Market gardeners with a few hectares of vegetables still weed mostly by hand, bent over the bed, in the weeks when they have least time. Our workshop builds machines to order for single growers, about 20 a year. We need a solar-powered field robot that straddles a vegetable bed, drives along it by itself and hoes between the plants.

It must keep its wheels in the existing paths. At the end of a bed it must move straight sideways to the next one, because the headlands are short. Stones are common, and hitting one must not bend the machine. It works in rain, mud and fertiliser dust, and the grower must be able to take off a wheel in the field with hand tools. Anyone beside it must be able to stop it, and a stop must hold it on a slope.

Bed widths differ from grower to grower. The next order must be able to have another width without redrawing the whole machine. The figures below are for the first customer.

| Need | Target or limit |
|---|---|
| Wheel paths (given) | 1,350 mm between centres, 300 mm wide |
| Planted strip, worked edge to edge | 850 mm, centred |
| Crop that passes underneath | 150 mm high |
| Hoeing depth | 30 mm |
| Load carried at the tool | 5 kg |
| Pull of the hoe in normal work | 150 N |
| Travel speed | at least 2.5 km/h |
| Slope, tool raised | 15 % |
| Size for trailer and low tunnels, wheels straight | 1,750 wide, 1,700 long, 950 mm high |
| Mass | 100 kg |
| Supply | 24 V |
| One outing, half of it pauses, in summer sun | 48 h |
| Protection | IP54 |
| Cost of parts and work | €9,000 |

# The design

**What the bed asks for**

The paths fix the track, and the crop keeps the space between the wheels clear. I size for 120 kg: batteries, wheels and a steel frame may well overrun the 100 kg limit, and the tool carries 5 kg. That is 1,177 N. Soft soil resists with about a tenth of it, 118 N, and a 15 % slope adds 177 N, so the wheels must push 295 N together. Hoeing on the level takes 118 + 150 = 268 N, so the slope governs.

Moving sideways means that every wheel must turn by 90°. Tie rods between wheels run out of angle long before that, so each wheel gets its own fork, kingpin and steering motor.

**A frame that can change width**

A single welded frame would be simplest, but each new width would need a new jig. I build two side bays instead, each 180 mm clear inside, and join them in the middle. A 15 mm square bar, 350 long, slides into each of three cross rails and takes four M5 screws. For another width the cross rails, the tool beam with its guide rail and belt, the low bar, the front skins, the strips above them and the cables that cross the bed change length; the corners stay as they are.

The rails are 20 x 20 x 2 tube, the posts and forks 35 x 20 x 1.5. I choose 304 stainless, since paint on mild steel would chip in the paths and rust under fertiliser. At 20 machines a year the cost aim settles the process: sawn tube, drilled and TIG welded in jigs, with no castings of our own. Behind the tool there is no low cross rail, so two hangers and a low bar tie the bays together. The bar's underside stands 168 mm above ground.

**Driving and steering**

A motor beside the fork with a chain would widen a fork that must fit a 300 mm path, and would run the chain in mud. I put the motor inside the hub: a 70 mm tube between fork legs 180 apart. The motor gives 0.42 N·m; through a 49:1 planetary reducer at about 87 % that is 18 N·m. On a 400 mm tyre this makes 90 N a wheel, 360 N in all, against the 295 N needed. At 230°/s the robot does 0.80 m/s, or 2.9 km/h. A spring-applied brake of 0.32 N·m on the motor shaft holds 0.32 x 49 / 0.2 = 78 N a wheel, 314 N in all; the slope pulls with 177 N.

The kingpin stands over the middle of the tyre, so drive thrust does not turn the fork. With the batteries forward I reckon 360 N on each front wheel. Scrubbing on the spot then takes about 0.6 x 360 x 0.05 = 11 N·m. A 10 N·m worm motor with gears of 20 and 50 teeth gives 25 N·m before losses, 23 rated, and the worm holds the angle without a brake. In a sideways skid, 0.6 x 360 = 216 N acts 469 mm below the lower bush. That is 101 N·m, or 130 MPa in the 20 mm pin; 304 yields at about 205. The collar's sharp corner and fatigue aren't in that sum, and must be worked out.

The front units sit over their kingpins. For the rear wheels I could do the same, but the motors would then stand outside the side skins, which end 593 mm back. I keep them behind the skins and run a 3 mm wire rope to drums on the forks. At 20 N·m and 45 mm radius the rope carries 444 N. It stretches, by an estimated 1.4° at the wheel, so the angle sensor reads the drum on the fork itself.

**Reaching the plants**

A jointed arm could reach the strip, but 200 N of side load at 500 mm reach is 100 N·m at its shoulder. A traverse with a lift asks its motors only for belt forces. The traverse motor gives 2.8 N·m on a 23.9 mm pulley radius, 117 N; the lift motor gives 4.5 N·m on 15.9 mm, 283 N. The load with slider, post and hoe weighs 6.6 kg, or 65 N, which leaves over 190 N of the rated 260 to pull the blade out of the soil. Both are worm motors in the same housing as the steering motors. One housing for six drives serves the cost aim.

The beam is a 50 x 30 x 5 aluminium box, hung on screws 1,146 apart. With 102 N of carriage, tool and load in the middle it sags 102 x 1146³ / (48 x 69,000 x 85,800) = 0.5 mm.

For stones I want one cheap part to fail. The tool post hangs on an M6 screw, 460 mm above the blade, and a brass M4 screw 40 mm higher holds it upright. 200 N at the blade puts 200 x 460 / 40 = 2.3 kN on the brass, about what it shears at, and the post swings back. With the blade 40 mm in the soil the same pull is 200 x 0.81 = 162 N·m of roll on the beam. Each of the two size 20 carriages takes half: 81 N·m over a 20 mm rail is 4 kN, against a rating of 17.8.

**Sun, wiring and covers**

Two flexible 100 W panels lie on flat aluminium roof sheets, either side of a gap for the antenna. Two 12.8 V, 100 Ah iron phosphate batteries in series hold 2,560 Wh. They slide out inward, while their trays stay screwed down. The charger joins the batteries ahead of the isolator, so the robot charges while it is switched off.

One driver board has five half bridges: three for a wheel motor, two for its steering. The same board runs traverse and lift, so five equal boards serve the whole machine, again for cost. They hang in a sealed box whose lid opens downward. The stop buttons drop a relay that opens the contactor and cuts the brake coils' feed, whatever the controllers do. Seen from the front, the control box and its buttons are on the left. With those alone, someone on the right would have to walk round, so a second latching emergency stop sits in the right skin, 480 mm behind the front and 756 above ground, in series with the first. Looms run along the rails to sealed junction boxes. The carriage's lead hangs in a loop behind the beam, and each wheel's lead in a loop inboard of its fork.

**Building and servicing**

The halves are welded, their sleeves reamed, and then spliced. Forks go up through their bushes and are held by circlips; steering units follow, then the wheels from below. Beam, lift and tool come next, then low bar, control box, power gear and batteries; skins, the right emergency stop and the roof close it. To take off a wheel, the grower undoes four M4 screws under the axle caps and one plug, cuts the plug's cable tie, and the wheel drops out with its lead.

**Check against the brief**

- Paths: met. The track is 1,346 mm, and a fork is 220 wide in a 300 path.
- Strip: met. Seen from the front, the hoe hangs 48 mm left of the carriage's middle, so its blade covers 580 left and 484 right, a centred 968 mm at the stops and 956 where the limit switches trip, against 850. At the left end the post passes the low rail by only 2.5 mm; a welded frame can be out by that much, so the left buffer must move inward.
- Crop height: met, 168 mm under the low bar against 150.
- Depth: met, 40 mm at the stop and 34 where the limit switch trips, against 30.
- Tool load: met, 65 N against 260.
- Hoe pull: not shown. 150 N is three quarters of the release near 200, so the brass screw's fatigue must be calculated; the brass screw is to be tested. Sideways the traverse is rated for 110 N, so its motor's heat at 150 needs checking too.
- Speed and slope: met by calculation, 2.9 km/h against 2.5, and 360 N against 295.
- Sideways travel: met, ±100° in front and ±90° behind.
- Driving and hoeing by itself: not shown. Cameras, antenna and computer are drawn; the software has to be written and tried in a bed.
- Stop from beside: met as drawn, with a latching emergency stop on each side.
- Stop on the slope: met by calculation, the brakes hold 314 N against 177.
- Stones: to be tested. The brass screw lets the post swing back from a stone ahead, not from one struck sideways. Before release I must size the post for the traverse's peak of 220 N, and the forks for a wheel striking a stone.
- Wheel change: met, with a hexagon key and a cutter, once that corner is jacked up.
- Another width: met, the side bays and forks stay as drawn.
- Size: met, 1,594 x 1,515 x 820 mm against 1,750 x 1,700 x 950, with the right emergency stop standing 23 out of its skin.
- Mass: missed. My sum of the pieces is about 114 kg; batteries, their trays and the wheels without their motors make up 42 of it. Batteries of half the capacity would save only about 10 kg and raise the sun needed from 7.6 to 14 hours, so the buyer must say before release: may the robot weigh 114 kg, or must the frame be redrawn lighter, at a higher cost?
- 24 V: met, 25.6 V from two batteries in series.
- 48 h: to be tested. At an estimated 170 W for half the time, hoeing at about 1 km/h, it needs 4,080 Wh, so the sun must add 1,520 Wh, or 7.6 hours of full panel power in two days. Pauses, at up to 16 W for computer and cameras, and charging losses are still to be added.
- IP54: to be tested.
- Cost: not costed; parts and work have yet to be priced against the €9,000. Jig-welded tube, the shared motor housing and the equal boards serve it.

Some weak spots stay open. The roof sheets' inner edges have no rib. A rest on the beam holds each one clear of the lift, but behind it the edge may give 8 to 24 mm in a gust, by estimate; nothing moves within its reach there, but the edge needs a rib. The brakes have no hand release, so a dead robot takes over 314 N to push and goes home on a trailer. I have to ask the buyer whether that will do, or add a hand release. Before any robot goes to a grower, each emergency stop must be tried by itself. The model still shows the robot at about 114 kg.

design.py (build123d, millimetres) builds the pieces and their assembly, and ends with product, the parts list, where each made piece names the folder of its shop programs. Its other words: bodies: what moves as one, the first standing still; joins: how the copies of a body hold; joints: a tree, each at 0 in the pose drawn; stops: copies that meet at the end of a range; couples: gears, screws, belts and cables; rolls: how it runs on the floor; cables: drawn only; order: each copy with the way it comes from, and how far; show: about six seconds of the product at work; along: threaded on before the wire is fixed; digs: goes into the ground; yearly: how many are made in a year; spec: the ratings, loads, sizes and flows of such a product; drives: what moves each axis; tools: tool points with their payload. Part 1 of 5:

FILE: design.py
"""Solar-electric field robot that straddles a vegetable bed: four steered motor wheels, and a hoe on a traverse and a lift.

Sizes are given on the chassis: x across the bed, y from the cream face to the rear, z up.
The assembly stands turned by a quarter, and drives toward +x.
"""

import math
from collections import namedtuple

from build123d import *


# ---------------------------------------------------------------- frame
HALF = 783  # half the frame's width
LENGTH = 1150
TOP = 817  # top of the roof rails
RAIL, RAIL_WALL = 20, 2  # square tube
POST, POST_WALL = 35, 1.5  # 35 x 20 tube of posts, sills, forks and hangers
BAY = 180  # clear width of a side bay, and of a fork
SILL_Z = 480  # middle of a sill
X_OUT = HALF - RAIL / 2
X_IN = X_OUT - BAY - RAIL
X_PIN = (X_OUT + X_IN) / 2  # steering axes
Y_FRONT, Y_REAR = POST / 2, LENGTH - POST / 2
TOP_Z, LOW_Z = TOP - RAIL / 2, SILL_Z + RAIL  # middles of the top and the low rails
DECK = LOW_Z + RAIL / 2  # top of the low rails
SPLICE, SPLICE_HALF, SPLICE_X = 15, 175, (40, 153)  # the bar that joins the two frame halves, and its screws
CRADLE_Y, CRADLE_Z, CRADLE_X = (373, 747), 751, 60  # the two cradles that the control box hangs under
STUB_FOOT = 716  # of the rear cradle; the front one ends at its bar, clear of the battery
HANGER_Y, LOW_BAR_Z = 875, 178
HANGER_X = X_IN - RAIL / 2 - POST / 2
LINER_D, LINER_CHAMFER = 10, 1  # liners that keep the bolts from crushing the tubes, and the chamfer for their welds
GUSSET_W, GUSSET_H, GUSSET_T = 66, 88, 2

# ---------------------------------------------------------------- skins and roof
SKIN_T, SKIN_R, SKIN_BACK, SEAM = 1.5, 1.5, 593, 1
SKIN_FOOT = LOW_Z - RAIL / 2
SKIN_X, SKIN_Y = (12, 275, 545), (295, 583)  # screws along the front and along the side
STRIP_H, STRIP_BACK, STRIP_X = 37, 51, (*SKIN_X, 747)
GEAR_SLOT = (77, 9)  # the steering gear stands out through the skin
LENS_AT, LENS_HOLE = (-18, 764), 11
ROOF_W, ROOF_T = 600, 1.2
EDGE_BREAK = 0.3  # on the cut edges of pieces that are too large for the tumbler
ROOF_X = HALF + SKIN_T - ROOF_W / 2
ROOF_SCREW_X, ROOF_SCREW_Y = (200, 485, 735), (370, 780)
PANEL_W, PANEL_T, PANEL_SIDE, PANEL_TIP, CELL = 596, 2, 936, 1104, 52  # lengths at the sides and in the middle; pitch of the cell strips
PANEL_BOX, ROOF_WINDOW = (60, 40, 14), (90, 400)

# ---------------------------------------------------------------- forks and steering
AXLE_Z, LEG_FOOT, CROWN_TOP = 200, 172, 463.5
AXLE_D, AXLE_FLATS, AXLE_END = 17, 13, 8
DROPOUT_T, DROPOUT_W, DROPOUT_Z = 8, 31, (192, 228)  # axle plate inside the leg
CAP_Z, CAP_TONGUE, CAP_SCREW_Y = (179, 190.5), (AXLE_FLATS - 0.6, 3), 11  # the cap that clamps the axle into it
PLUG_D, PLUG_Y, PLUG_Z = 7, 8, 219  # plug welds of the axle plate
CABLE_SLOT = (7, 4, 206)  # the wheel lead's way out of the leg, open below: width, offset from the leg's middle, and top
WHEEL_PLUG, WHEEL_PLUG_Z = (15, 50), 236  # on the leg's back
TIE_Z, TIE_Y, POST_TIE_Z = 322, (810, 980), (600, 730)  # ties of the wheels' leads on the legs
POST_LEAD_X = X_IN - RAIL / 2 - 3.5  # the leads come down a rear post's inboard face, so that the wheel's loop hangs away from the tyre
FRONT_SWING, REAR_SWING, OVERRUN = 100, 90, 2  # steering ranges, and the angle from there to the hard stops
PIN_D, PIN_PLAY, REAR_STUD_D = 20, 0.03, 14
COLLAR_D, COLLAR_H = 34, 3.5
STUD_D, JACK_D, FELT_T, SHIM = 17, 36, 2, (28, 2)  # the gear's seat, the jack shaft's foot, the dust ring and the rear kingpin's thrust ring
ROPE_D, ROPE_R, DRUM_D, DRUM_T, NIPPLE = 3, 45, 102, 5.5, (8, 7)  # rear steering rope, its radius on the drums, and its swaged stops
KEEPER_R, KEEPER_T, KEEPER_SCREW_R = (30, 58), 5, 36  # shuts a stop into its notch, and is the rear fork's stop finger
FINGER_R, FINGER_W, FINGER_RING, STOP_T, STOP_L = 32, 10, 25, 5, 10  # the front fork's stop finger, and the blocks under the sills
RING_MAGNET, PROBE_D, PROBE_HEAD, PROBE_EAR = (60, 44), 8, (14, 10), 26  # the rear angle sensor reads a ring in the kingpin's drum, through the sill
PROBE_R = sum(RING_MAGNET) / 4
SLEEVE_D, SLEEVE_L, SLEEVE_FLANGE = 30, 40, (33, 1.5)  # its flange lies under the sill, and both its ends stand clear of the weld
BUSH_D, BUSH_T, BUSH_L, BUSH_FLANGE, END_FLOAT = 23, 1.5, 11.5, 30, 0.3
# heights on a steering shaft, from the underside of its collar
BUSH_LOW = COLLAR_H + BUSH_T
BUSH_HIGH = BUSH_LOW + SLEEVE_FLANGE[1] + SLEEVE_L
GEAR_SEAT = BUSH_HIGH + BUSH_T + END_FLOAT  # the gear's boss keeps its shaft from dropping out
CLIP_Z = GEAR_SEAT + SHIM[1]
GEAR_BOSS, GEAR_L, GEAR_FACE, GEAR_HUB, PIN_TOP = 1.2, 20, 6, 30, 73
GEAR_TOP = GEAR_SEAT + GEAR_L
KEY_W, KEY_L, KEY_DEEP = 5, 18, 3  # DIN 6885 A
MAGNET_D, MAGNET_H = 6, 3  # magnetised across its diameter
MODULE, GEAR_TEETH, PINION_TEETH, BACKLASH = 1.5, 50, 20, 0.1
MESH = MODULE * (GEAR_TEETH + PINION_TEETH) / 2
PINION_FACE, PINION_L, PINION_HUB, PINION_Z = 10, 22, 24, 47.5
JACK_Y, JACK_RISE = 555, RAIL  # the rear wheels' steering units stand behind the side skins
SHEET_T, SHEET_R = 3, 4  # bridges, trays and mounting plates
BRIDGE_TOP, BRIDGE_LEG, BRIDGE_Y, BRIDGE_SCREW_Y, TONGUE = 79.5, 84, (24, 96), (34, 86), (56, 14)  # its feet stay clear of the posts' welds
BRIDGE_SET = 1  # the bridge slides so far each way, to set the backlash
SENSOR_D, SENSOR_NOSE, SENSOR_EAR = 28, 12, 19
JUNCTION, JUNCTION_EAR, JUNCTION_X, JUNCTION_Y, EAR_T = (36, 36, 24), 24, 58, 60, 3
# worm gear motor, the same housing for steering, traverse and lift
WORM_BOX, WORM_END, WORM_CAN, WORM_CAN_L, WORM_HOLES = (82, 58, 46), 30, 44, 80, 22
WORM_SHAFT, WORM_OUT, WORM_KEY, WORM_BOSS = 12, 32, 4, 20
WORM_KEYWAY = WORM_SHAFT / 2 + 1.8

# ---------------------------------------------------------------- motor wheel; z from the inner fork leg outward
TYRE_D, TYRE_W, BEAD_D, KNOBS = 400, 120, 203, 30
RIM_T, RIM_D, RIM_FLAT, RIM_BEND, RIM_PCD, RIM_BOLTS = 1.5, 224, 80, 5, 96, 6
RIM_EDGE_PCD, RIM_EDGE_BOLTS = 144, 8  # hold the halves together against the tyre's 1.5 bar
RIM_BORE = 75.5  # passes the heads of the hub's screws
RIM_SEAT = BEAD_D / 2 - RIM_T
RIM_LINE = [(RIM_FLAT, RIM_T), (RIM_SEAT, RIM_T + RIM_SEAT - RIM_FLAT), (RIM_SEAT, 44), (RIM_D / 2 - 1, 49)]  # its hollow side: radius, height
VALVE_AT, VALVE_WAY, VALVE_D = (90, 0, 11.5), (-math.sqrt(0.5), 0, math.sqrt(0.5)), 8
HUB_D, HUB_BORE, HUB_SEAT, HUB_END, COVER_LIP, HUB_SCREW_Z = 70, 64, 64.6, 4, 2, 13
HUB_MOUTH, MOUTH_RAMP = 65.8, (15.6, 17.2)  # wider than the O-ring until it has passed the screw holes
FLANGE_D, FLANGE_T = 114, 6
WHEEL_Z = BAY / 2
HUB_BEARING, ROTOR_BEARING, SEAL = (17, 35, 10), (8, 16, 5), (20, 35, 7)  # 6003, 688 and the lip seal
ORING, ORING_Z, ORING_GROOVE = (62, 1.5), 18.5, (62.3, 2)  # behind the covers' screws, squeezed 23 %
# the motor inside the hub
BEARING_Z, END_PLAY, ROTOR_SEAT, COVER_SEAT = 10, 0.1, ROTOR_BEARING[1] + 0.02, HUB_BEARING[1] - 0.01  # the rotor's bearings slide into their seats, the hub's are pressed
CAN_D, CAN_Z, CAN_FLOOR, CAN_END, REGISTER = HUB_BORE - 1, 24.5, 90, 98, 24  # the can's heat crosses half a millimetre of air to the hub
WALL_D, CAN_PLAY, HEAD_SUNK = 56, 0.05, 0.4
WAVE_WASHER = (15.6, 12.8, 0.2, 0.9)  # outside, bore, sheet and working height; 1.9 high when free
AXLE_BORE, AXLE_SCREW_Z, AXLE_SPIGOT, AXLE_RECESS, GROMMET_Z, GROMMET_BORE = 8, 31, 36, (46, 27.5), (10, 18), 5.5
BRAKE_D, BRAKE_L, BRAKE_PCD, BRAKE_SHAFT = 46, 15, 40, 6
WALL_Z, WALL_T, LEAD_R, LEAD_HOLE = 53, 9, 21, 7
STATOR_D, STATOR_BORE, STATOR_Z, STACK, END_TURNS, SLOTS, POLES, AIR_GAP, ROTOR_BORE = 50, 35, 70.5, 14, 4, 18, 20, 0.6, 26
REDUCER_D, REDUCER_L, REDUCER_PCD, REDUCTION, HEXAGON = 56, 46, 36, 49, 12
DRIVE_Z = CAN_END + REDUCER_L + 2  # inner face of the drive cover
SUPPORT_BEARING = (40, 52, 7)  # between the reducer's nose and the drive cover: the hexagon carries torque only
SUPPORT_Z = CAN_END + REDUCER_L - SUPPORT_BEARING[2]
SHAFT_ENDS, SHAFT_FLAT, FLAT_L = (45, 110), 0.5, 9.5

# ---------------------------------------------------------------- traverse and lift
TRAVERSE, LIFT_DOWN, LIFT_UP = 500, 180, 120
# profile rails, sizes 15 and 20: the rail's width and height, metal under a screw's head, the head's room and the thread; the height with a
# carriage and the gap under it; the carriage's length, width and steel length, half the spacing of its holes, and their depth
Guide = namedtuple("Guide", "w h grip head screw high gap block_l block_w steel holes deep")
LIFT_GUIDE = Guide(15, 15, 9.7, 7.5, 4, 28, 4.3, 61.4, 34, 39.4, (13, 13), 5)
TRAVERSE_GUIDE = Guide(20, 17.5, 9, 9.5, 5, 30, 4.6, 77.5, 44, 50.5, (18, 16), 6)
GUIDE_PITCH = 60
BUFFER_D, BUFFER_BORE, BUFFER_Z, BUFFER_NECK = 10, 6.5, (15, 23), 6.8  # a carriage meets a sleeve on the neck of a steel post, above its rail
BELT_PITCH, BELT_W, BELT_BACK, BELT_LAND = 5, 15, 1.168, 0.572  # HTD 5M
BELT_TOOTH = [(0.58, 1.942), (1.069, 1.608), (1.436, 0.969), (1.8, 0)]
PULLEY_FACE, PULLEY_RIM, PULLEY_HUB_L, PULLEY_FLANGE = 17, 1.5, 8, {20: 36, 30: 51}  # flanges by the number of teeth
PULLEY_HUB, CLAMP, CLAMP_HOLES = 24, (25, 36, 5), 11.5
COLUMN_W, COLUMN_DEEP, COLUMN_Y, COLUMN_Z = 16, 40, 221, (340, 805)
CHEEK, PULLEY_ROOM, POCKET_HALF, POCKET_R = 9, 21, 23, 4.5
LIFT_TEETH, LIFT_LOW, LIFT_HIGH = 20, 352, 712
LIFT_SET, SLOT_W, HEAD_ROOM = 2, 6, (10.5, 3)  # the lift motor slides so far each way, to tension its belt; its screws lie sunk
LIFT_R = LIFT_TEETH * BELT_PITCH / (2 * math.pi)
LIFT_Y = COLUMN_Y + CHEEK + PULLEY_ROOM / 2  # middle of the lift belt
SLIDER_Z, SLIDER_SPAN, SLIDER_BLOCKS, SLIDER_BACK = 562, (-15, 102), (20, 82), 259  # the belt clamp's height; the slider and its two carriages from there
PLATE_T, PLATE_HALF, PLATE_Z, BLOCK_X = 8, 68, (640, 795), 40  # carriage plate
PLATE_Y = COLUMN_Y + COLUMN_DEEP
COLUMN_SCREW_Z = (655, 680, 745, 776)
BEAM_DEEP, BEAM_H, BEAM_WALL, BEAM_HALF, BEAM_Z, BEAM_SCREW_Y = 50, 30, 5, 595, 770, 16
BEAM_FRONT = PLATE_Y + PLATE_T + TRAVERSE_GUIDE.high
BEAM_Y, BEAM_BACK = BEAM_FRONT + BEAM_DEEP / 2, BEAM_FRONT + BEAM_DEEP
BOSS_D, BOSS_L = 12, TOP - RAIL - BEAM_Z - BEAM_H / 2
REST_X, REST_L, REST_TIP = ROOF_SCREW_X[0], 30, (10, 10)  # two rests on the beam carry the roof's inner edges, clear of the column
REST_DEEP = REST_L + REST_TIP[1] - BOSS_L - RAIL
TRAVERSE_TEETH, PULLEY_X = 30, 625
TRAVERSE_R = TRAVERSE_TEETH * BELT_PITCH / (2 * math.pi)
TRAVERSE_RAIL_L, LIFT_RAIL_L = 1157, 423
LIFT_BLOCK = (SLIDER_BLOCKS[1] - SLIDER_BLOCKS[0]) / 2
LIFT_RAIL_Z = SLIDER_Z + sum(SLIDER_BLOCKS) / 2 + (LIFT_UP - LIFT_DOWN) / 2
TRAVERSE_STOP = TRAVERSE + BLOCK_X + TRAVERSE_GUIDE.block_l / 2 + BUFFER_D / 2
LIFT_STOP = (LIFT_UP + LIFT_DOWN) / 2 + LIFT_BLOCK + LIFT_GUIDE.block_l / 2 + BUFFER_D / 2
END_SCREW_X, END_PLATE_X, END_PLATE_Z, MOTOR_EAR = (552, 586), (536, 656), (730, 793), (594, 801)
ARM_X, ARM_H, ARM_L = 45, 14, BEAM_Y + CLAMP[1] / 2 - PLATE_Y - PLATE_T
ARM_Z = BEAM_Z - TRAVERSE_R - BELT_BACK - ARM_H / 2
IDLER_PIN = 10  # ISO 7379 shoulder screw with an M8 thread
SWITCH_D, SWITCH_L, SWITCH_GAP = 5, 30, 0.6  # inductive limit switches, M5 x 0.5; the gap is set by the lock nut
SWITCH_X, SWITCH_Z = 551, (376, 688)  # each trips 6 before its buffer
TOOL, TOOL_WALL, TOOL_X, TOOL_FOOT = 25, 1.5, -48, 204
PIVOT_Z, SHEAR_Z = 600, 640  # the post hangs on one M6; a brass M4 above it shears at about 200 N on the blade, and the post swings back
POST_LINER_D, PIVOT_HEAD = 14.8, (11, 6.5)  # the M6's head lies sunk in its liner, and so passes the low rail
HOLDER, HOLDER_Z, PRONG = 42, (178, 244), (9, 18)
HOE_T, HOE_R, HOE_SHANK, HOE_W, HOE_L, HOE_Z, HOE_BEVEL = 5, 10, 20, 64, 62, (140, 244), 20
HOE_SCREWS, HOE_HEAD = ((0, 214), (4, 234)), 9  # staggered, so that the hoe fits one way only; the heads bear on the post, and peg the holder

# ---------------------------------------------------------------- electrics
# The control box hangs floor upward, so that its lid comes off from below; its own y and z run against the chassis's.
BOX, BOX_WALL, BOX_LID, BOX_LUG, GASKET_T, GASKET_FREE, BOX_CORNER = (176, 350, 72), 2.5, 2.5, 3, 1, 1.25, 7
BOX_AT = (-X_PIN, sum(CRADLE_Y) / 2, CRADLE_Z - RAIL / 2 - BOX_LUG + BOX[2])
BUTTON_Y, BUTTON_Z, BUTTON_D, BUTTON_BACK = (-149, -125, -99), 54, 16, 26  # start, stop, emergency stop; from the middle of the box's floor
RIGHT_STOP = (480, BOX_AT[2] - BUTTON_Z)  # the second emergency stop, in the right skin, as high as the first
PANEL_SEAL = (0.8, 1)  # under buttons and glands: thickness squeezed, and free
GLAND_D, GLAND_Y, GLAND_Z = 16, [140 - 28 * k for k in range(11)], 46
CHASSIS, CHASSIS_X, CHASSIS_Z, CHASSIS_SCREWS, CHASSIS_TAP, RIB_W = (128, 336), 7, 8, (40, 108), 6, 12  # the plate gives its heat to two ribs
STANDOFF_D, STANDOFF_L, BOARD_T, STACK_L = 4.2, 10, 1.6, 20
DRIVER, DRIVER_HOLES, DRIVER_Y = (124, 52), (58, 22), [-77 + 54 * k for k in range(5)]
COMPUTER, COMPUTER_HOLES, COMPUTER_Y = (85, 56), (29, 24.5), -135
SOCKET_Y = [13 * (k - 1.5) for k in range(4)]  # three for USB, one for the antenna
SUPERVISOR = (100, 56)
DRIVER_PLUGS = {"supply": (-55, 0), "motors": (0, 20.5), "sensors": (56, 0), "brake": (47, 21), "bus in": (-42, -21), "bus out": (-42, 21)}
SUPERVISOR_PLUGS = {"supply": (43, 0), "lamp": (41, -20), "bus": (-14, -22), "serial": (3, -23), "computer": (19, -21),
                    "start": (-44, 17), "stop": (-44, 0), "emergency": (-44, -17), "right stop": (41, 20)}
TERMINAL, TERMINAL_X, TERMINAL_Y = (30, 22, 10), 45, 100
BATTERY, BATTERY_Y, TRAY_L, TRAY_LIP, TRAY_SCREW_Y, STRAP = (168, 260, 210), 255, 276, 22, 110, (25, 1.5)  # BCI group 24
HANDLE_L, HANDLE_OUT, HANDLE_AT = 90, 14, (70, 150)
POWER_X, POWER_Z, POWER_EDGE = (215, 515), (492, 815), 15
Gear = namedtuple("Gear", "size at ways")  # its size, its place on the power plate, and each lead's way in: x, and above (1) or below (-1)
POWER_GEAR = {
    "Main fuse": Gear((70, 30, 28), (-470, 575), {"in": (-22, -1), "tap on in": (-22, 1), "out": (22, 1)}),
    "Isolator": Gear((68, 68, 46), (-375, 560), {"in": (-22, 1), "tap on out": (5, 1), "out": (22, 1)}),
    "Contactor": Gear((58, 66, 52), (-265, 560), {"in": (-18, 1), "coil": (0, 1), "out": (18, 1)}),
    "Fuse box": Gear((84, 100, 36), (-257, 720), {"plus": (10, -1), "minus": (30, -1), "charger minus": (-32, -1), "logic minus": (-14, -1),
                                                  "ways 1 to 3": (-20, 1), "ways 4 and 5": (10, 1)}),
    "Logic fuse": Gear((40, 20, 18), (-370, 660), {"in": (0, -1), "out": (0, 1)}),
    "Charge fuse": Gear((40, 20, 18), (-492, 640), {"battery": (0, -1), "charger": (0, 1)}),
    "Charger": Gear((113, 100, 40), (-457, 735), {"plus": (-35, -1), "minus": (10, -1), "panels": (40, 1)}),
    "Panel switch": Gear((48, 48, 40), (-350, 760), {"charger": (-15, 1), "left panel": (0, 1), "right panel": (15, 1)})}
WAY_D, WAY_L, WAY_H = 12, 6, 9  # the boot over a terminal
CAMERA, CAMERA_EAR, LENS = (30, 30, 16), 20, (9, 4.5)
CAMERA_PLATE_HALF, CAMERA_PLATE_X, SHELF_Z, SHELF_BACK, SHELF_Y = 80, 65, 715, 110, 72
DOWN_CAMERA_X, LAMP_X, ANTENNA_X, ANTENNA_RISE = -20, 20, 55, 80  # the antenna stands level with the roof
REAR_CAMERA_X, BEAM_JUNCTION_X = -340, -260
CLIP_D, CLIP_W, CLIP_T, CLIP_BEND, CLIP_HOLE, CLIP_REACH, CLIP_END = 7, 10, 1.2, 1, 4.4, 11.5, 16.5  # P-clip of the carriage's lead; reach and end from the lead's axis
CLIP_X, CLIP_POST, CLIP_LEGS = -60, 50, 2 * CLIP_T + 0.2  # it stands off the beam's back, so that the two legs of the lead's loop pass each other
LOOP_FOOT = 465  # where these legs turn, with the carriage under the clip
ANTENNA, LAMP = (44, 44, 16), (36, 24, 14)
ANTENNA_EAR = ANTENNA[0] / 2 + 6

# ---------------------------------------------------------------- standard sizes
PITCH = {2.5: 0.45, 3: 0.5, 4: 0.7, 5: 0.8, 6: 1, 8: 1.25}
CORE = {2.5: 2.05, 3: 2.5, 4: 3.3, 5: 4.2, 6: 5, 8: 6.8}
CLEAR = {2.5: 2.9, 3: 3.4, 4: 4.5, 5: 5.5, 6: 6.6}
SOCKET = {2.5: 2, 3: 2.5, 4: 3, 5: 4, 6: 5}
RIVET_NUT = {4: (6, 7.2, 10.5), 5: (7, 8.4, 12)}  # countersunk: body, head and length
CLINCH = (5.4, 0.9, 7.9, 2)  # M4 self-clinching nut: shank and body, each across and long
SINK = 2.24  # an ISO 10642 head, in thread diameters
POINT = 0.3  # a 118 degree drill's point, in diameters
X, Y, Z, NX, NY, NZ = (1, 0, 0), (0, 1, 0), (0, 0, 1), (-1, 0, 0), (0, -1, 0), (0, 0, -1)
SIDES = (-1, 1)
UP, DOWN = (Align.CENTER, Align.CENTER, Align.MIN), (Align.CENTER, Align.CENTER, Align.MAX)

Hole = namedtuple("Hole", "at along d depth tap sink blind pitch", defaults=(0, 0, 0, 0, False, 0))
Bar = namedtuple("Bar", "axis w h wall start end holes cuts", defaults=((), ((0, 0), (0, 0))))  # cuts: mitre and bevel at each end


def clear(at, along, size, depth, sunk=False):
    return Hole(at, along, CLEAR[size], depth, sink=round(SINK * size + 0.1, 1) * sunk)


def tapped(at, along, size, depth, blind=False, pitch=0):
    return Hole(at, along, size - pitch if pitch else CORE[size], depth, size, 0, blind, pitch)


def nut_hole(at, along, size):
    """For a flush rivet nut in one wall of a tube."""
    return Hole(at, along, RIVET_NUT[size][0], RAIL_WALL + 1, sink=RIVET_NUT[size][1])


def liner_holes(width, y, z, d=LINER_D):
    """Across a tube, chamfered on both faces."""
    return [Hole((s * width / 2, y, z), (-s, 0, 0), d + 0.2, RAIL_WALL + 1, sink=d + 0.2 + 2 * LINER_CHAMFER) for s in SIDES]


def clinch_hole(at, along):
    """For a nut that is pressed into this face of a sheet."""
    return Hole(at, along, CLINCH[0], SHEET_T)


def polar(r, angle, z):
    return (r * math.cos(math.radians(angle)), r * math.sin(math.radians(angle)), z)


def square(a, b=None):
    return [(i * a, j * (b or a)) for i in SIDES for j in SIDES]


def spaced(length):
    """Hole positions of a profile rail."""
    count = int((length - 12) // GUIDE_PITCH) + 1
    return [GUIDE_PITCH * (k - (count - 1) / 2) for k in range(count)]


# ---------------------------------------------------------------- tubes and bars, each along its own axis
R2, ONE_WALL = RAIL / 2, RAIL_WALL + 1
SPLICE_HOLES = [clear((x, 0, R2), NZ, 5, RAIL) for x in SPLICE_X]
ROOF_HOLES = [nut_hole((x, 0, s * R2), (0, 0, -s), 4) for x in ROOF_SCREW_X for s in SIDES]  # the rails fit left and right; the lower holes drain them
DECK_Y = [Y_FRONT + y for y in BRIDGE_SCREW_Y] + [JACK_Y - y for y in BRIDGE_SCREW_Y]
DECK_NUTS = [(y, 5) for y in DECK_Y] + [(BATTERY_Y + s * TRAY_SCREW_Y, 4) for s in SIDES]
SIDE_SKIN_HOLES = [nut_hole((R2, y, 0), NX, 4) for y in SKIN_Y]
FRONT_HOLES = [clear((SKIN_X[0], -R2, 0), Y, 4, ONE_WALL)] + [nut_hole((x, R2, 0), NY, 4) for x in POWER_X]
HANGER_HOLES = liner_holes(RAIL, HANGER_Y, 0)
FRONT_TOP_RAIL = Bar("X", RAIL, RAIL, RAIL_WALL, 0, X_OUT, SPLICE_HOLES + ROOF_HOLES + FRONT_HOLES
                     + [nut_hole((x, -R2, 0), Y, 4) for x in STRIP_X[1:]] + [clear((CAMERA_PLATE_X, R2, 0), NY, 4, ONE_WALL)], ((0, 0), (-45, 0)))
REAR_TOP_RAIL = Bar("X", RAIL, RAIL, RAIL_WALL, 0, X_OUT, SPLICE_HOLES + ROOF_HOLES, ((0, 0), (45, 0)))
OUTER_TOP_RAIL = Bar("Y", RAIL, RAIL, RAIL_WALL, R2, LENGTH - R2, SIDE_SKIN_HOLES + [nut_hole((0, y, s * R2), (0, 0, -s), 4) for y in ROOF_SCREW_Y for s in SIDES], ((0, -45), (0, 45)))
INNER_TOP_RAIL = Bar("Y", RAIL, RAIL, RAIL_WALL, RAIL, LENGTH - RAIL, HANGER_HOLES)
FRONT_LOW_RAIL = Bar("X", RAIL, RAIL, RAIL_WALL, 0, X_IN - R2, SPLICE_HOLES + FRONT_HOLES + [nut_hole((x, -R2, 0), Y, 4) for x in SKIN_X[1:]])
OUTER_LOW_RAIL = Bar("Y", RAIL, RAIL, RAIL_WALL, POST, LENGTH - POST, SIDE_SKIN_HOLES + [nut_hole((0, y, s * R2), (0, 0, -s), size) for y, size in DECK_NUTS for s in SIDES])
INNER_LOW_RAIL = Bar("Y", RAIL, RAIL, RAIL_WALL, POST, LENGTH - POST, HANGER_HOLES + [nut_hole((0, y, R2), NZ, size) for y, size in DECK_NUTS])
CORNER_POST = Bar("Z", RAIL, POST, POST_WALL, 0, TOP - RAIL - SILL_Z + R2)
VENT = 3  # lets the air out while a closed tube is welded
SILL = Bar("X", POST, RAIL, POST_WALL, -BAY / 2, BAY / 2, [Hole((0, 0, R2), NZ, SLEEVE_D + 0.2, RAIL), Hole((PROBE_R, 0, R2), NZ, PROBE_D + 0.2, RAIL),
                                                           nut_hole((PROBE_R + PROBE_EAR, 0, R2), NZ, 4)])  # where no sensor stands, its holes drain the tube
STOP_BLOCK = Bar("X", STOP_T, STOP_T, 0, -STOP_L / 2, STOP_L / 2)
SPLICE_RISE = R2 - RAIL_WALL - SPLICE / 2  # its screws draw it up against the tube's top wall
SPLICE_BAR = Bar("X", SPLICE, SPLICE, 0, -SPLICE_HALF, SPLICE_HALF, [tapped((s * x, 0, SPLICE / 2), NZ, 5, SPLICE) for s in SIDES for x in SPLICE_X]
                 + [tapped((s * x, -SPLICE / 2, -SPLICE_RISE), Y, 4, SPLICE) for s in SIDES for x in (SKIN_X[0], CAMERA_PLATE_X)])
CRADLE_STUB = Bar("Z", RAIL, RAIL, RAIL_WALL, 0, TOP - RAIL - STUB_FOOT)
FRONT_STUB = Bar("Z", RAIL, RAIL, RAIL_WALL, 0, TOP - RAIL - CRADLE_Z + R2)
CRADLE_BAR = Bar("X", RAIL, RAIL, RAIL_WALL, -BAY / 2, BAY / 2, [nut_hole((s * CRADLE_X, 0, R2), NZ, 5) for s in SIDES])
HANGER = Bar("Z", POST, RAIL, POST_WALL, LOW_BAR_Z - R2, TOP, liner_holes(POST, 0, LOW_Z) + liner_holes(POST, 0, TOP_Z))
LOW_BAR = Bar("X", RAIL, RAIL, RAIL_WALL, POST / 2 - HANGER_X, HANGER_X - POST / 2, [Hole((0, 0, -R2), Z, VENT, ONE_WALL)])
LEG_X = BAY / 2 + R2
CROWN = Bar("X", POST, RAIL, POST_WALL, -LEG_X, LEG_X, [Hole((0, 0, R2), NZ, PIN_D + 0.1, RAIL)], ((0, -45), (0, 45)))
LEG = {s: Bar("Z", RAIL, POST, POST_WALL, LEG_FOOT, CROWN_TOP - R2, [Hole((-s * R2, t * PLUG_Y, PLUG_Z), (s, 0, 0), PLUG_D, ONE_WALL) for t in SIDES], ((0, 0), (s * 45, 0))) for s in SIDES}
LEG_SLOT = (AXLE_FLATS + 1, AXLE_Z + AXLE_D / 2 + 1, 4.5)  # width, top and corner radius
ACCESS_D = 9  # the shear screw goes in through the post's near wall
TOOL_POST = Bar("Z", TOOL, TOOL, TOOL_WALL, TOOL_FOOT, SLIDER_Z + SLIDER_SPAN[1], liner_holes(TOOL, 0, PIVOT_Z, POST_LINER_D)
                + [Hole((-TOOL / 2, 0, SHEAR_Z), X, ACCESS_D, ONE_WALL), Hole((TOOL / 2, 0, SHEAR_Z), NX, 4.1, ONE_WALL)] + [clear((x, TOOL / 2, z), NY, 5, ONE_WALL) for x, z in HOE_SCREWS])
BEAM_RAIL_HOLES = [tapped((x, -BEAM_DEEP / 2, 0), Y, TRAVERSE_GUIDE.screw, BEAM_WALL + 1) for x in spaced(TRAVERSE_RAIL_L)]
BEAM_STOP_HOLES = [tapped((s * TRAVERSE_STOP, -BEAM_DEEP / 2, 0), Y, 4, BEAM_WALL + 1) for s in SIDES]
BEAM_HANG_HOLES = [clear((x, y, -BEAM_H / 2), Z, 5, BEAM_H) for x, y in square(X_IN, BEAM_SCREW_Y)]
BEAM_END_HOLES = [tapped((s * x, BEAM_DEEP / 2, 0), NY, 5, BEAM_WALL + 1) for s in SIDES for x in END_SCREW_X]
BEAM_EAR_HOLES = [tapped((x + s * ear, BEAM_DEEP / 2, 0), NY, 4, BEAM_WALL + 1) for x, ear in ((REAR_CAMERA_X, CAMERA_EAR), (BEAM_JUNCTION_X, JUNCTION_EAR)) for s in SIDES]
BEAM_CLIP_HOLES = [tapped((CLIP_X, BEAM_DEEP / 2, 0), NY, 4, BEAM_WALL + 1)]
BEAM_REST_HOLES = [tapped((s * REST_X, -BEAM_SCREW_Y, BEAM_H / 2), NZ, 4, BEAM_WALL + 1) for s in SIDES]
BEAM = Bar("X", BEAM_DEEP, BEAM_H, BEAM_WALL, -BEAM_HALF, BEAM_HALF, BEAM_HANG_HOLES + BEAM_RAIL_HOLES + BEAM_STOP_HOLES + BEAM_END_HOLES + BEAM_EAR_HOLES + BEAM_CLIP_HOLES + BEAM_REST_HOLES)
COLUMN_FACE = -COLUMN_DEEP / 2
COLUMN_RAIL_HOLES = [tapped((0, COLUMN_FACE, LIFT_RAIL_Z + z), Y, LIFT_GUIDE.screw, CHEEK, abs(LIFT_RAIL_Z + z - LIFT_HIGH) > POCKET_HALF) for z in spaced(LIFT_RAIL_L)]
COLUMN_STOP_HOLES = [tapped((0, COLUMN_FACE, LIFT_RAIL_Z + s * LIFT_STOP), Y, 4, CHEEK, s > 0) for s in SIDES]
COLUMN_BACK_HOLES = [tapped((0, -COLUMN_FACE, z), NY, 5, 14, True) for z in COLUMN_SCREW_Z]
COLUMN = Bar("Z", COLUMN_W, COLUMN_DEEP, 0, *COLUMN_Z, COLUMN_RAIL_HOLES + COLUMN_STOP_HOLES + COLUMN_BACK_HOLES + [
    Hole((0, COLUMN_FACE, LIFT_LOW), Y, IDLER_PIN + 0.1, CHEEK + 1), tapped((0, -COLUMN_FACE, LIFT_LOW), NY, 8, COLUMN_DEEP - CHEEK - PULLEY_ROOM + 1),
    *[tapped((COLUMN_W / 2, COLUMN_FACE + CHEEK / 2, z), NX, SWITCH_D, COLUMN_W, pitch=0.5) for z in SWITCH_Z]])
ARM_END_HOLES = [tapped((s * 6.5, 0, 0), Y, 4, 14, True) for s in SIDES]
ARM_CLAMP_HOLES = [clear((0, ARM_L - CLAMP[1] / 2 + s * CLAMP_HOLES, -ARM_H / 2), Z, 4, ARM_H) for s in SIDES]
CLAMP_ARM = Bar("Y", ARM_H, CLAMP[0], 0, 0, ARM_L, ARM_END_HOLES + ARM_CLAMP_HOLES)

# ---------------------------------------------------------------- turned pieces: outside and inside, each as (diameter, z, chamfer) with z rising
SLEEVE = ([(SLEEVE_FLANGE[0], -SLEEVE_FLANGE[1], 0.2), (SLEEVE_FLANGE[0], 0), (SLEEVE_D, 0), (SLEEVE_D, SLEEVE_L, 0.3)], [(BUSH_D, -SLEEVE_FLANGE[1], 1.5), (BUSH_D, SLEEVE_L, 1.5)])
BEAM_BOSS = ([(BOSS_D, 0, 0.3), (BOSS_D, BOSS_L, 0.3)], [(5, 0), (5, BOSS_L)])
RAIL_LINER, HANGER_LINER = (([(LINER_D, 0, 0.3), (LINER_D, length, 0.3)], [(CLEAR[6], 0), (CLEAR[6], length)])
                            for length in (RAIL, POST))  # welded in, and dressed flush
POST_LINER = ([(POST_LINER_D, 0, 0.3), (POST_LINER_D, TOOL, 0.3)], [(PIVOT_HEAD[0], 0), PIVOT_HEAD, (CLEAR[6], PIVOT_HEAD[1]), (CLEAR[6], TOOL)])
BUFFER_POST = ([(BUFFER_D, 0, 0.3), (BUFFER_D, BUFFER_Z[0], 0.3), (BUFFER_NECK, BUFFER_Z[0]), (BUFFER_NECK, BUFFER_Z[1], 0.3)], [(CLEAR[4], 0), (CLEAR[4], BUFFER_Z[1])])
JOURNAL = PIN_D - PIN_PLAY


def gear_end(rise):
    """A steering shaft from its lower bush upward."""
    return [(JOURNAL, rise + COLLAR_H), (JOURNAL, rise + GEAR_SEAT, 0.2), (STUD_D - 0.02, rise + GEAR_SEAT), (STUD_D - 0.02, rise + PIN_TOP, 0.8)]


def gear_groove(rise):
    """Diameter, z and width, for the circlip DIN 471 17."""
    return (16.2, rise + GEAR_TOP + 0.05, 1.1)


CLIP_GROOVE = (19, CLIP_Z - 0.05, 1.3)  # DIN 471 20
ROPE_GROOVE = (2 * ROPE_R - ROPE_D, (DRUM_T - ROPE_D - 0.1) / 2, ROPE_D + 0.1)
WELDED_END = [(PIN_D, -RAIL - 1, 0.8), (PIN_D, 0), (COLLAR_D, 0, 0.2), (COLLAR_D, COLLAR_H, 0.2)]
CENTRE_D = 3  # mouth of a 60 degree centre hole


def centre_hole(top):
    return [(0, top - CENTRE_D / 2 / math.tan(math.radians(30))), (CENTRE_D, top)]


FRONT_KINGPIN = (WELDED_END + gear_end(0), [(0, PIN_TOP - MAGNET_H), (MAGNET_D + 0.05, PIN_TOP - MAGNET_H), (MAGNET_D + 0.05, PIN_TOP)])
REAR_KINGPIN = (WELDED_END + [(JOURNAL, COLLAR_H), (JOURNAL, CLIP_Z + 4, 0.8), (REAR_STUD_D, CLIP_Z + 4), (REAR_STUD_D, PIN_TOP, 0.8)], centre_hole(PIN_TOP))
JACK_SHAFT = ([(COLLAR_D, 0, 0.5), (COLLAR_D, COLLAR_H), (JACK_D, COLLAR_H), (JACK_D, JACK_RISE + COLLAR_H, 0.3)] + gear_end(JACK_RISE), centre_hole(JACK_RISE + PIN_TOP))
DRUM = ([(DRUM_D, 0, 0.2), (DRUM_D, DRUM_T, 0.2)], [(COLLAR_D + 0.1, 0, 0.5), (COLLAR_D + 0.1, COLLAR_H), (RING_MAGNET[0] + 0.2, COLLAR_H), (RING_MAGNET[0] + 0.2, DRUM_T, 0.2)])
DRUM_HOLES = [tapped((0, KEEPER_SCREW_R, 0), Z, 4, DRUM_T)]
NOTCH_W, NIPPLE_FLOOR = NIPPLE[0] + 0.1, ROPE_R - NIPPLE[1] / 2
GEAR_D, PINION_D = MODULE * (GEAR_TEETH + 2), MODULE * (PINION_TEETH + 2)
GEAR = ([(GEAR_HUB, 0, 0.3), (GEAR_HUB, GEAR_BOSS), (GEAR_D, GEAR_BOSS), (GEAR_D, GEAR_BOSS + GEAR_FACE), (GEAR_HUB, GEAR_BOSS + GEAR_FACE), (GEAR_HUB, GEAR_L, 0.5)],
        [(STUD_D, 0, 0.3), (STUD_D, GEAR_L, 0.3)])
GEAR_KEYWAY = STUD_D / 2 + 2.3
PINION = ([(PINION_D, 0), (PINION_D, PINION_FACE), (PINION_HUB, PINION_FACE), (PINION_HUB, PINION_L, 0.5)], [(WORM_SHAFT, 0, 0.3), (WORM_SHAFT, PINION_L, 0.5)])
PINION_HOLES = [tapped((-PINION_HUB / 2, 0, (PINION_FACE + PINION_L) / 2), X, 5, PINION_HUB / 2 - 4)]
COVER_SPIGOT, COVER_LAND, COVER_STEP, COVER_DEEP = HUB_MOUTH - 0.05, HUB_SEAT - 0.1, MOUTH_RAMP[0] - 0.2, BEARING_Z + HUB_BEARING[2]
MOUTH = [(HUB_MOUTH, HUB_END, 0.3), (HUB_MOUTH, MOUTH_RAMP[0]), (HUB_SEAT, MOUTH_RAMP[1])]
HUB_TUBE = ([(HUB_D, HUB_END), (HUB_D, BAY - HUB_END)],
            MOUTH + [(HUB_SEAT, COVER_DEEP + 3), (HUB_BORE, COVER_DEEP + 3.3), (HUB_BORE, SUPPORT_Z - 1.3), (HUB_SEAT, SUPPORT_Z - 1)] + [(d, BAY - z, *cut) for d, z, *cut in MOUTH[::-1]])
COVER_RIM = [(HUB_D, HUB_END - COVER_LIP, 0.5), (HUB_D, HUB_END), (COVER_SPIGOT, HUB_END), (COVER_SPIGOT, COVER_STEP), (COVER_LAND, COVER_STEP + 1.2)]
INNER_COVER = (COVER_RIM + [(COVER_LAND, COVER_DEEP + 1.5, 0.8)], [(COVER_SEAT, HUB_END - COVER_LIP, 0.8), (COVER_SEAT, COVER_DEEP), (30, COVER_DEEP), (30, COVER_DEEP + 1.5)])
SUPPORT_SEAT, SUPPORT_END = SUPPORT_BEARING[1] + 0.03, SUPPORT_Z + SUPPORT_BEARING[2]  # the thin ring is bonded in: a press would pinch it
DRIVE_COVER = ([(COVER_LAND, SUPPORT_Z, 0.8)] + [(d, BAY - z, *cut) for d, z, *cut in COVER_RIM[::-1]],
               [(SUPPORT_SEAT, SUPPORT_Z, 0.5), (SUPPORT_SEAT, SUPPORT_END), (48, SUPPORT_END), (48, DRIVE_Z), (HEXAGON + 0.2, DRIVE_Z, 1), (HEXAGON + 0.2, BAY - COVER_DEEP - 1.5),
                (30, BAY - COVER_DEEP - 1.5), (30, BAY - COVER_DEEP), (COVER_SEAT, BAY - COVER_DEEP), (COVER_SEAT, BAY - HUB_END + COVER_LIP, 0.8)])
INNER_GROOVE, DRIVE_GROOVE = ((ORING_GROOVE[0], z - ORING_GROOVE[1] / 2, ORING_GROOVE[1]) for z in (ORING_Z, BAY - ORING_Z))
SEAL_SPACER = ([(SEAL[0], END_PLAY, 0.3), (SEAL[0], BEARING_Z, 0.5)], [(AXLE_D + 0.05, END_PLAY, 0.3), (AXLE_D + 0.05, BEARING_Z, 0.3)])
STUB_AXLE = ([(AXLE_D, BAY - COVER_DEEP, 0.5), (AXLE_D, BAY - BEARING_Z), (SEAL[0], BAY - BEARING_Z, 0.5), (SEAL[0], BAY - END_PLAY, 0.5), (AXLE_D, BAY - END_PLAY), (AXLE_D, BAY + AXLE_END, 0.5)], [])
MOTOR_AXLE = ([(AXLE_D, -AXLE_END, 0.5), (AXLE_D, COVER_DEEP), (21, COVER_DEEP), (21, CAN_Z - 2), (CAN_D, CAN_Z - 2, 0.8), (CAN_D, CAN_Z), (WALL_D, CAN_Z), (WALL_D, AXLE_SPIGOT, 0.5)],
              [(AXLE_BORE, -AXLE_END, 1.5), (AXLE_BORE, AXLE_RECESS[1]), AXLE_RECESS, (AXLE_RECESS[0], AXLE_SPIGOT, 0.5)])
WALL_END = WALL_Z + WALL_T  # the brake wall stops on a shoulder here
MOTOR_CAN = ([(CAN_D, CAN_Z, 0.3), (CAN_D, CAN_END, 0.3), (REGISTER - 0.03, CAN_END), (REGISTER - 0.03, CAN_END + 2, 0.3)],
             [(WALL_D + CAN_PLAY, CAN_Z, 0.5), (WALL_D + CAN_PLAY, WALL_END), (STATOR_D + CAN_PLAY, WALL_END, 0.5), (STATOR_D + CAN_PLAY, STATOR_Z + STACK), (48, STATOR_Z + STACK), (48, CAN_FLOOR),
              (ROTOR_SEAT, CAN_FLOOR, 0.5), (ROTOR_SEAT, CAN_FLOOR + ROTOR_BEARING[2]), (13, CAN_FLOOR + ROTOR_BEARING[2]), (13, CAN_END + 2)])
WASHER_Z, WALL_BORE = WALL_END - ROTOR_BEARING[2] - WAVE_WASHER[3], 12.5  # the wave washer holds the rotor, by both its bearings, against the can's shoulder
BRAKE_WALL = ([(WALL_D, WALL_Z, 0.5), (WALL_D, WALL_END, 0.5)], [(WALL_BORE, WALL_Z), (WALL_BORE, WASHER_Z), (ROTOR_SEAT, WASHER_Z), (ROTOR_SEAT, WALL_END, 0.3)])
MAGNETS = (STATOR_Z - 2, STATOR_Z + STACK + 2)
ROTOR_SHAFT = ([(BRAKE_SHAFT - 0.02, SHAFT_ENDS[0], 0.3), (BRAKE_SHAFT - 0.02, WALL_Z + 3), (ROTOR_BEARING[0], WALL_Z + 3, 0.3), (ROTOR_BEARING[0], WALL_END), (10, WALL_END), (10, WALL_END + 0.8), (14, WALL_END + 0.8), (14, MAGNETS[0]),
                (ROTOR_BORE - 0.03, MAGNETS[0], 0.5), (ROTOR_BORE - 0.03, MAGNETS[1]), (28, MAGNETS[1]), (28, CAN_FLOOR - 2), (10, CAN_FLOOR - 2), (10, CAN_FLOOR),
                (ROTOR_BEARING[0], CAN_FLOOR), (ROTOR_BEARING[0], SHAFT_ENDS[1], 0.5)], [])
SHAFT_FLATS = [(BRAKE_SHAFT / 2 - SHAFT_FLAT, SHAFT_ENDS[0], SHAFT_ENDS[0] + FLAT_L), (ROTOR_BEARING[0] / 2 - SHAFT_FLAT, SHAFT_ENDS[1] - FLAT_L, SHAFT_ENDS[1])]
RADIAL, AXIAL = (30, 150, 270), (90, 210, 330)  # angles of the screws


def radial(kind, d, z, depth, **more):
    return [kind(polar(d / 2, a, z), polar(-1, a, 0), 4, depth, **more) for a in RADIAL]


HUB_TUBE_HOLES = radial(clear, HUB_D, HUB_SCREW_Z, 4) + radial(clear, HUB_D, BAY - HUB_SCREW_Z, 4)
INNER_COVER_HOLES = radial(tapped, COVER_SPIGOT, HUB_SCREW_Z, 9, blind=True)
DRIVE_COVER_HOLES = radial(tapped, COVER_SPIGOT, BAY - HUB_SCREW_Z, 9, blind=True)
CAN_SIDE_HOLES = [h._replace(sink=round(h.sink + 2 * HEAD_SUNK, 1)) for z in (AXLE_SCREW_Z, WALL_Z + WALL_T / 2) for h in radial(clear, CAN_D, z, 5, sunk=True)]
CAN_FLOOR_HOLES = [clear(polar(REDUCER_PCD / 2, a, CAN_FLOOR), Z, 4, CAN_END - CAN_FLOOR, sunk=True) for a in (45, 135, 225, 315)]
MOTOR_AXLE_HOLES = radial(tapped, WALL_D, AXLE_SCREW_Z, (WALL_D - AXLE_RECESS[0]) / 2 + 1)
BRAKE_HOLES = [tapped(polar(BRAKE_PCD / 2, a, WALL_Z), Z, 3, WALL_T) for a in AXIAL]
BRAKE_WALL_HOLES = radial(tapped, WALL_D, WALL_Z + WALL_T / 2, 7, blind=True) + BRAKE_HOLES + [Hole((LEAD_R, 0, WALL_Z), Z, LEAD_HOLE, WALL_T)]
RIM_ANGLES = [360 / RIM_BOLTS * (k + 0.5) for k in range(RIM_BOLTS)]
FLANGE_HOLES = [tapped(polar(RIM_PCD / 2, a, FLANGE_T), NZ, 6, FLANGE_T) for a in RIM_ANGLES]
RIM_HUB_HOLES = [clear(polar(RIM_PCD / 2, a, RIM_T), NZ, 6, RIM_T) for a in RIM_ANGLES]
RIM_EDGE_HOLES = [clear(polar(RIM_EDGE_PCD / 2, 360 / RIM_EDGE_BOLTS * (k + 0.5), RIM_T), NZ, 6, RIM_T) for k in range(RIM_EDGE_BOLTS)]
RIM_HOLES = RIM_HUB_HOLES + RIM_EDGE_HOLES + [Hole(VALVE_AT, tuple(-v for v in VALVE_WAY), VALVE_D + 3.5, 4)]

# ---------------------------------------------------------------- drilled holes of the plates
DROPOUT_HOLES = [tapped((0, s * CAP_SCREW_Y, DROPOUT_Z[0]), Z, 4, 9, blind=True) for s in SIDES]
CAP_HOLES = [clear((0, s * CAP_SCREW_Y, CAP_Z[0]), Z, 4, CAP_Z[1] - CAP_Z[0]) for s in SIDES]
KEEPER_HOLES = [clear((0, KEEPER_SCREW_R, -KEEPER_T), Z, 4, KEEPER_T)]
BRIDGE_SENSOR_HOLES = [clinch_hole((s * SENSOR_EAR, 0, BRIDGE_TOP - SHEET_T), Z) for s in SIDES]

BRIDGE_JUNCTION_HOLES = {s: [clinch_hole((s * JUNCTION_X, JUNCTION_Y + t * JUNCTION_EAR, BRIDGE_TOP - SHEET_T), Z) for t in SIDES] for s in SIDES}  # a bridge fits left and right
REAR_BRIDGE_HOLES = BRIDGE_JUNCTION_HOLES[-1] + BRIDGE_JUNCTION_HOLES[1]
FRONT_BRIDGE_HOLES = BRIDGE_SENSOR_HOLES + REAR_BRIDGE_HOLES
PLATE_BLOCK_HOLES = [clear((s * BLOCK_X + x, 0, BEAM_Z + z), Y, TRAVERSE_GUIDE.screw, PLATE_T, sunk=True) for s in SIDES for x, z in square(*TRAVERSE_GUIDE.holes)]
PLATE_COLUMN_HOLES = [clear((0, PLATE_T, z), NY, 5, PLATE_T, sunk=True) for z in COLUMN_SCREW_Z]
PLATE_ARM_HOLES = [clear((s * ARM_X + h.at[0], 0, ARM_Z), Y, 4, PLATE_T, sunk=True) for s in SIDES for h in ARM_END_HOLES]
PLATE_HOLES = PLATE_BLOCK_HOLES + PLATE_COLUMN_HOLES + PLATE_ARM_HOLES
END_MOTOR_HOLES = [clear((PULLEY_X + x, 0, BEAM_Z + z), Y, 5, PLATE_T, sunk=True) for x, z in square(WORM_HOLES)]
END_PLATE_HOLES = {s: [tapped((s * SWITCH_X, 0, ARM_Z), Y, SWITCH_D, PLATE_T, pitch=0.5)] for s in SIDES}
END_PLATE_HOLES[1] += END_MOTOR_HOLES + [clear((x, 0, BEAM_Z), Y, 5, PLATE_T) for x in END_SCREW_X]
END_PLATE_HOLES[-1] += [tapped((-PULLEY_X, 0, BEAM_Z), Y, 8, PLATE_T)]
SLIDER_LEFT, SLIDER_IN, SLIDER_FRONT = TOOL_X + TOOL / 2, -LIFT_R - BELT_BACK, COLUMN_Y - LIFT_GUIDE.high - PLATE_T
SLIDER_WALL = -PULLEY_FLANGE[LIFT_TEETH] / 2 - 1.5  # passes the pulley's flanges; only the clamp's pad reaches the belt
SLIDER_BLOCK_HOLES = [clear((x, SLIDER_FRONT, at + z), Y, LIFT_GUIDE.screw, PLATE_T) for at in SLIDER_BLOCKS for z, x in square(*LIFT_GUIDE.holes)]
SLIDER_CLAMP_HOLES = [clear((SLIDER_LEFT, LIFT_Y + s * CLAMP_HOLES, 0), X, 4, SLIDER_IN - SLIDER_LEFT, sunk=True) for s in SIDES]
SLIDER_POST_HOLES = [tapped((SLIDER_LEFT, LIFT_Y, z - SLIDER_Z), X, size, SLIDER_WALL - SLIDER_LEFT) for z, size in ((PIVOT_Z, 6), (SHEAR_Z, 4))]
SLIDER_HOLES = SLIDER_BLOCK_HOLES + SLIDER_CLAMP_HOLES + SLIDER_POST_HOLES
SLIDER_RIGHT = LIFT_GUIDE.block_w / 2 + 2
HOE_BACK = TOOL / 2 - TOOL_WALL  # the shank lies inside the post, against its rear wall
HOE_HOLES = [tapped((x, HOE_BACK, z), NY, 5, HOE_T) for x, z in HOE_SCREWS]
HOE_EDGE = [(-HOE_W / 2, HOE_BACK - 28), (0, HOE_BACK - HOE_L), (HOE_W / 2, HOE_BACK - 28)]
POWER_HOLES = [clinch_hole((x + s * (size[0] / 2 + 6), 0, z), Y) for size, (x, z), _ in POWER_GEAR.values() for s in SIDES]
SHELF_TOP_HOLES = [clinch_hole((ANTENNA_X, SHELF_Y + s * ANTENNA_EAR, SHELF_Z), Z) for s in SIDES]
SHELF_LOW_HOLES = [clinch_hole((x, SHELF_Y + s * ear, SHELF_Z + SHEET_T), NZ) for x, ear in ((DOWN_CAMERA_X, CAMERA_EAR), (LAMP_X, LAMP[0] / 2 + 6)) for s in SIDES]
FRONT_CAMERA_HOLES = [clinch_hole((LENS_AT[0] + s * CAMERA_EAR, RAIL + SHEET_T, LENS_AT[1]), NY) for s in SIDES]
CAMERA_PLATE_HOLES = FRONT_CAMERA_HOLES + SHELF_TOP_HOLES + SHELF_LOW_HOLES
DRIVER_POSTS = [(x, at + y) for at in DRIVER_Y for x, y in square(*DRIVER_HOLES)]
COMPUTER_POSTS = [(x, COMPUTER_Y + y) for x, y in square(*COMPUTER_HOLES)]
CHASSIS_HOLES = [Hole((x, y, SHEET_T), NZ, STANDOFF_D, SHEET_T) for x, y in DRIVER_POSTS + COMPUTER_POSTS]
STRAP_HOLES = [clear((0, 0, SHEET_T), NZ, 4, SHEET_T, sunk=True)]  # the strap stays on the tray when a battery is changed
TRAY_HOLES = [clear((x, y, SHEET_T), NZ, 4, SHEET_T, sunk=True) for x, y in square(LEG_X, TRAY_SCREW_Y)]  # the battery slides over their heads
LID_SCREWS = [(s * (BOX[0] / 2 - BOX_CORNER), t * (BOX[1] / 2 - BOX_CORNER)) for s in SIDES for t in SIDES]
LUG_SCREWS = square(CRADLE_X, (CRADLE_Y[1] - CRADLE_Y[0]) / 2)


# ================================================================ features
def drill(holes):
    """Drills, taps and countersinks the piece that is being built."""
    for h in holes:
        with Locations(Plane(h.at, z_dir=h.along)):
            with Locations((0, 0, -1)):
                Cylinder((h.tap or h.d) / 2, h.depth + 1, align=UP, mode=Mode.SUBTRACT)
            if h.blind:
                Cylinder(h.d / 2, h.depth + 3 * PITCH[h.tap], align=UP, mode=Mode.SUBTRACT)
                with Locations((0, 0, h.depth + 3 * PITCH[h.tap])):
                    Cone(h.d / 2, 0, POINT * h.d, align=UP, mode=Mode.SUBTRACT)
            if h.sink:
                Cone(h.sink / 2, 0, h.sink / 2, align=UP, mode=Mode.SUBTRACT)


def corner_radius(bar):
    return bar.wall + 0.5 if bar.wall else 0


def saw(bar):
    """A length of tube or bar with its end cuts and holes."""
    plane, more = {"X": Plane.YZ, "Y": Plane.ZX, "Z": Plane.XY}[bar.axis], max(bar.w, bar.h)
    with BuildSketch(plane.offset(bar.start - more)) as section:
        if bar.wall:
            RectangleRounded(bar.w, bar.h, corner_radius(bar))
            RectangleRounded(bar.w - 2 * bar.wall, bar.h - 2 * bar.wall, corner_radius(bar) - bar.wall, mode=Mode.SUBTRACT)
        else:
            Rectangle(bar.w, bar.h)
    extrude(section.sketch, amount=bar.end - bar.start + 2 * more, dir=plane.z_dir)
    for at, (mitre, bevel), keep in zip((bar.start, bar.end), bar.cuts, (Keep.TOP, Keep.BOTTOM)):
        normal = plane.z_dir - plane.x_dir * math.tan(math.radians(mitre)) - plane.y_dir * math.tan(math.radians(bevel))
        split(bisect_by=Plane(plane.z_dir * at, z_dir=normal), keep=keep)
    drill(bar.holes)


def contour(profile):
    """The half section of a turned piece as (radius, z) with its chamfers: up the outside, down the inside."""
    outside, inside = profile
    inside = inside or [(0, outside[0][1]), (0, outside[-1][1])]
    if inside[0][1] > outside[0][1]:
        inside = [(0, outside[0][1])] + inside
    loop, points = outside + inside[::-1], []
    for k, (d, z, *cut) in enumerate(loop):
        for near in (loop[k - 1], loop[(k + 1) % len(loop)]) if cut else [None]:
            way = (Vector(near[0] / 2, near[1]) - Vector(d / 2, z)).normalized() * cut[0] if near else Vector()
            points.append((d / 2 + way.X, z + way.Y))
    return points


def turn(profile, grooves=()):
    """Revolves a profile about z, and cuts its grooves."""
    with BuildSketch(Plane.XZ) as section:
        Polygon(*contour(profile), align=None)
        for d, z, width in grooves:
            with Locations((d / 2, z)):
                Rectangle(d, width, align=Align.MIN, mode=Mode.SUBTRACT)
    revolve(section.sketch, Axis.Z)


def ring(outer, inner, low, high, mode=Mode.ADD):
    with BuildSketch(Plane.XY.offset(low)) as section:
        Circle(outer / 2)
        if inner:
            Circle(inner / 2, mode=Mode.SUBTRACT)
    extrude(section.sketch, amount=high - low, dir=Z, mode=mode)


def block(x, y, z, mode=Mode.ADD):
    with Locations((min(x), min(y), min(z))):
        Box(abs(x[1] - x[0]), abs(y[1] - y[0]), abs(z[1] - z[0]), align=Align.MIN, mode=mode)


def beside(points, distance):
    """A polyline moved to its left."""
    ways = [(Vector(*b) - Vector(*a)).normalized() for a, b in zip(points, points[1:])]
    normals = [Vector(-w.Y, w.X) for w in [ways[0], *ways, ways[-1]]]
    return [Vector(*p) + (m + n) * (distance / (1 + m.dot(n))) for p, m, n in zip(points, normals, normals[1:])]


def folded(points, t, r):
    """The section of a bent sheet. points: one of its faces; the metal lies on their left; r: the inside radius."""
    near, far = beside(points, 0), beside(points, t)
    with BuildSketch() as section:
        Polygon(*[(p.X, p.Y) for p in near + far[::-1]], align=None)
        for k in range(1, len(points) - 1):
            leftward = (near[k] - near[k - 1]).cross(near[k + 1] - near[k]).Z > 0
            for corner, radius in ((near[k], r + t * leftward), (far[k], r + t * (not leftward))):
                fillet(section.vertices().sort_by_distance(corner)[0], radius)
    return section.sketch


def brushed(sheet, t):
    """A cut sheet with its edges broken on both faces; round holes stay as they are cut."""
    with BuildPart() as part:
        add(sheet)
        across = lambda edge: edge.geom_type == GeomType.LINE and abs(edge.length - t) < 0.01
        cut = [face for face in part.faces() if any(across(edge) for edge in face.edges())]
        chamfer([edge for face in cut for edge in face.edges() if not across(edge) and not edge.is_closed], EDGE_BREAK)
    return part.part


def teeth(count):
    """The outline of an involute spur gear, with one tooth on +x."""
    pitch_r, pressure = MODULE * count / 2, math.radians(20)
    base, root, tip = pitch_r * math.cos(pressure), pitch_r - 1.25 * MODULE, pitch_r + MODULE
    involute = lambda a: math.tan(a) - a
    half = lambda r: math.degrees((math.pi * MODULE / 2 - BACKLASH) / (2 * pitch_r) + involute(pressure) - involute(math.acos(min(base / r, 1))))
    start = max(base, root + 0.4)
    foot = half(start) + math.degrees(0.3 / root)
    with BuildSketch() as outline:
        with BuildLine():
            for k in range(count):
                at = lambda r, angle: polar(r, k * 360 / count + angle, 0)
                for s in SIDES:
                    Line(at(root, s * foot), at(start, s * half(start)))
                    ThreePointArc(*[at(r, s * half(r)) for r in (start, (start + tip) / 2, tip)])
                ThreePointArc(at(tip, -half(tip)), at(tip, 0), at(tip, half(tip)))
                ThreePointArc(at(root, foot), at(root, 180 / count), at(root, 360 / count - foot))
        make_face()
    return outline.sketch


# ================================================================ frame
def make_bar(bar):
    with BuildPart() as part:
        saw(bar)
    return part.part


def make_turned(profile, holes=(), grooves=()):
    with BuildPart() as part:
        turn(profile, grooves)
        drill(holes)
    return part.part


def make_front_top_rail():
    return make_bar(FRONT_TOP_RAIL)


def make_rear_top_rail():
    return make_bar(REAR_TOP_RAIL)
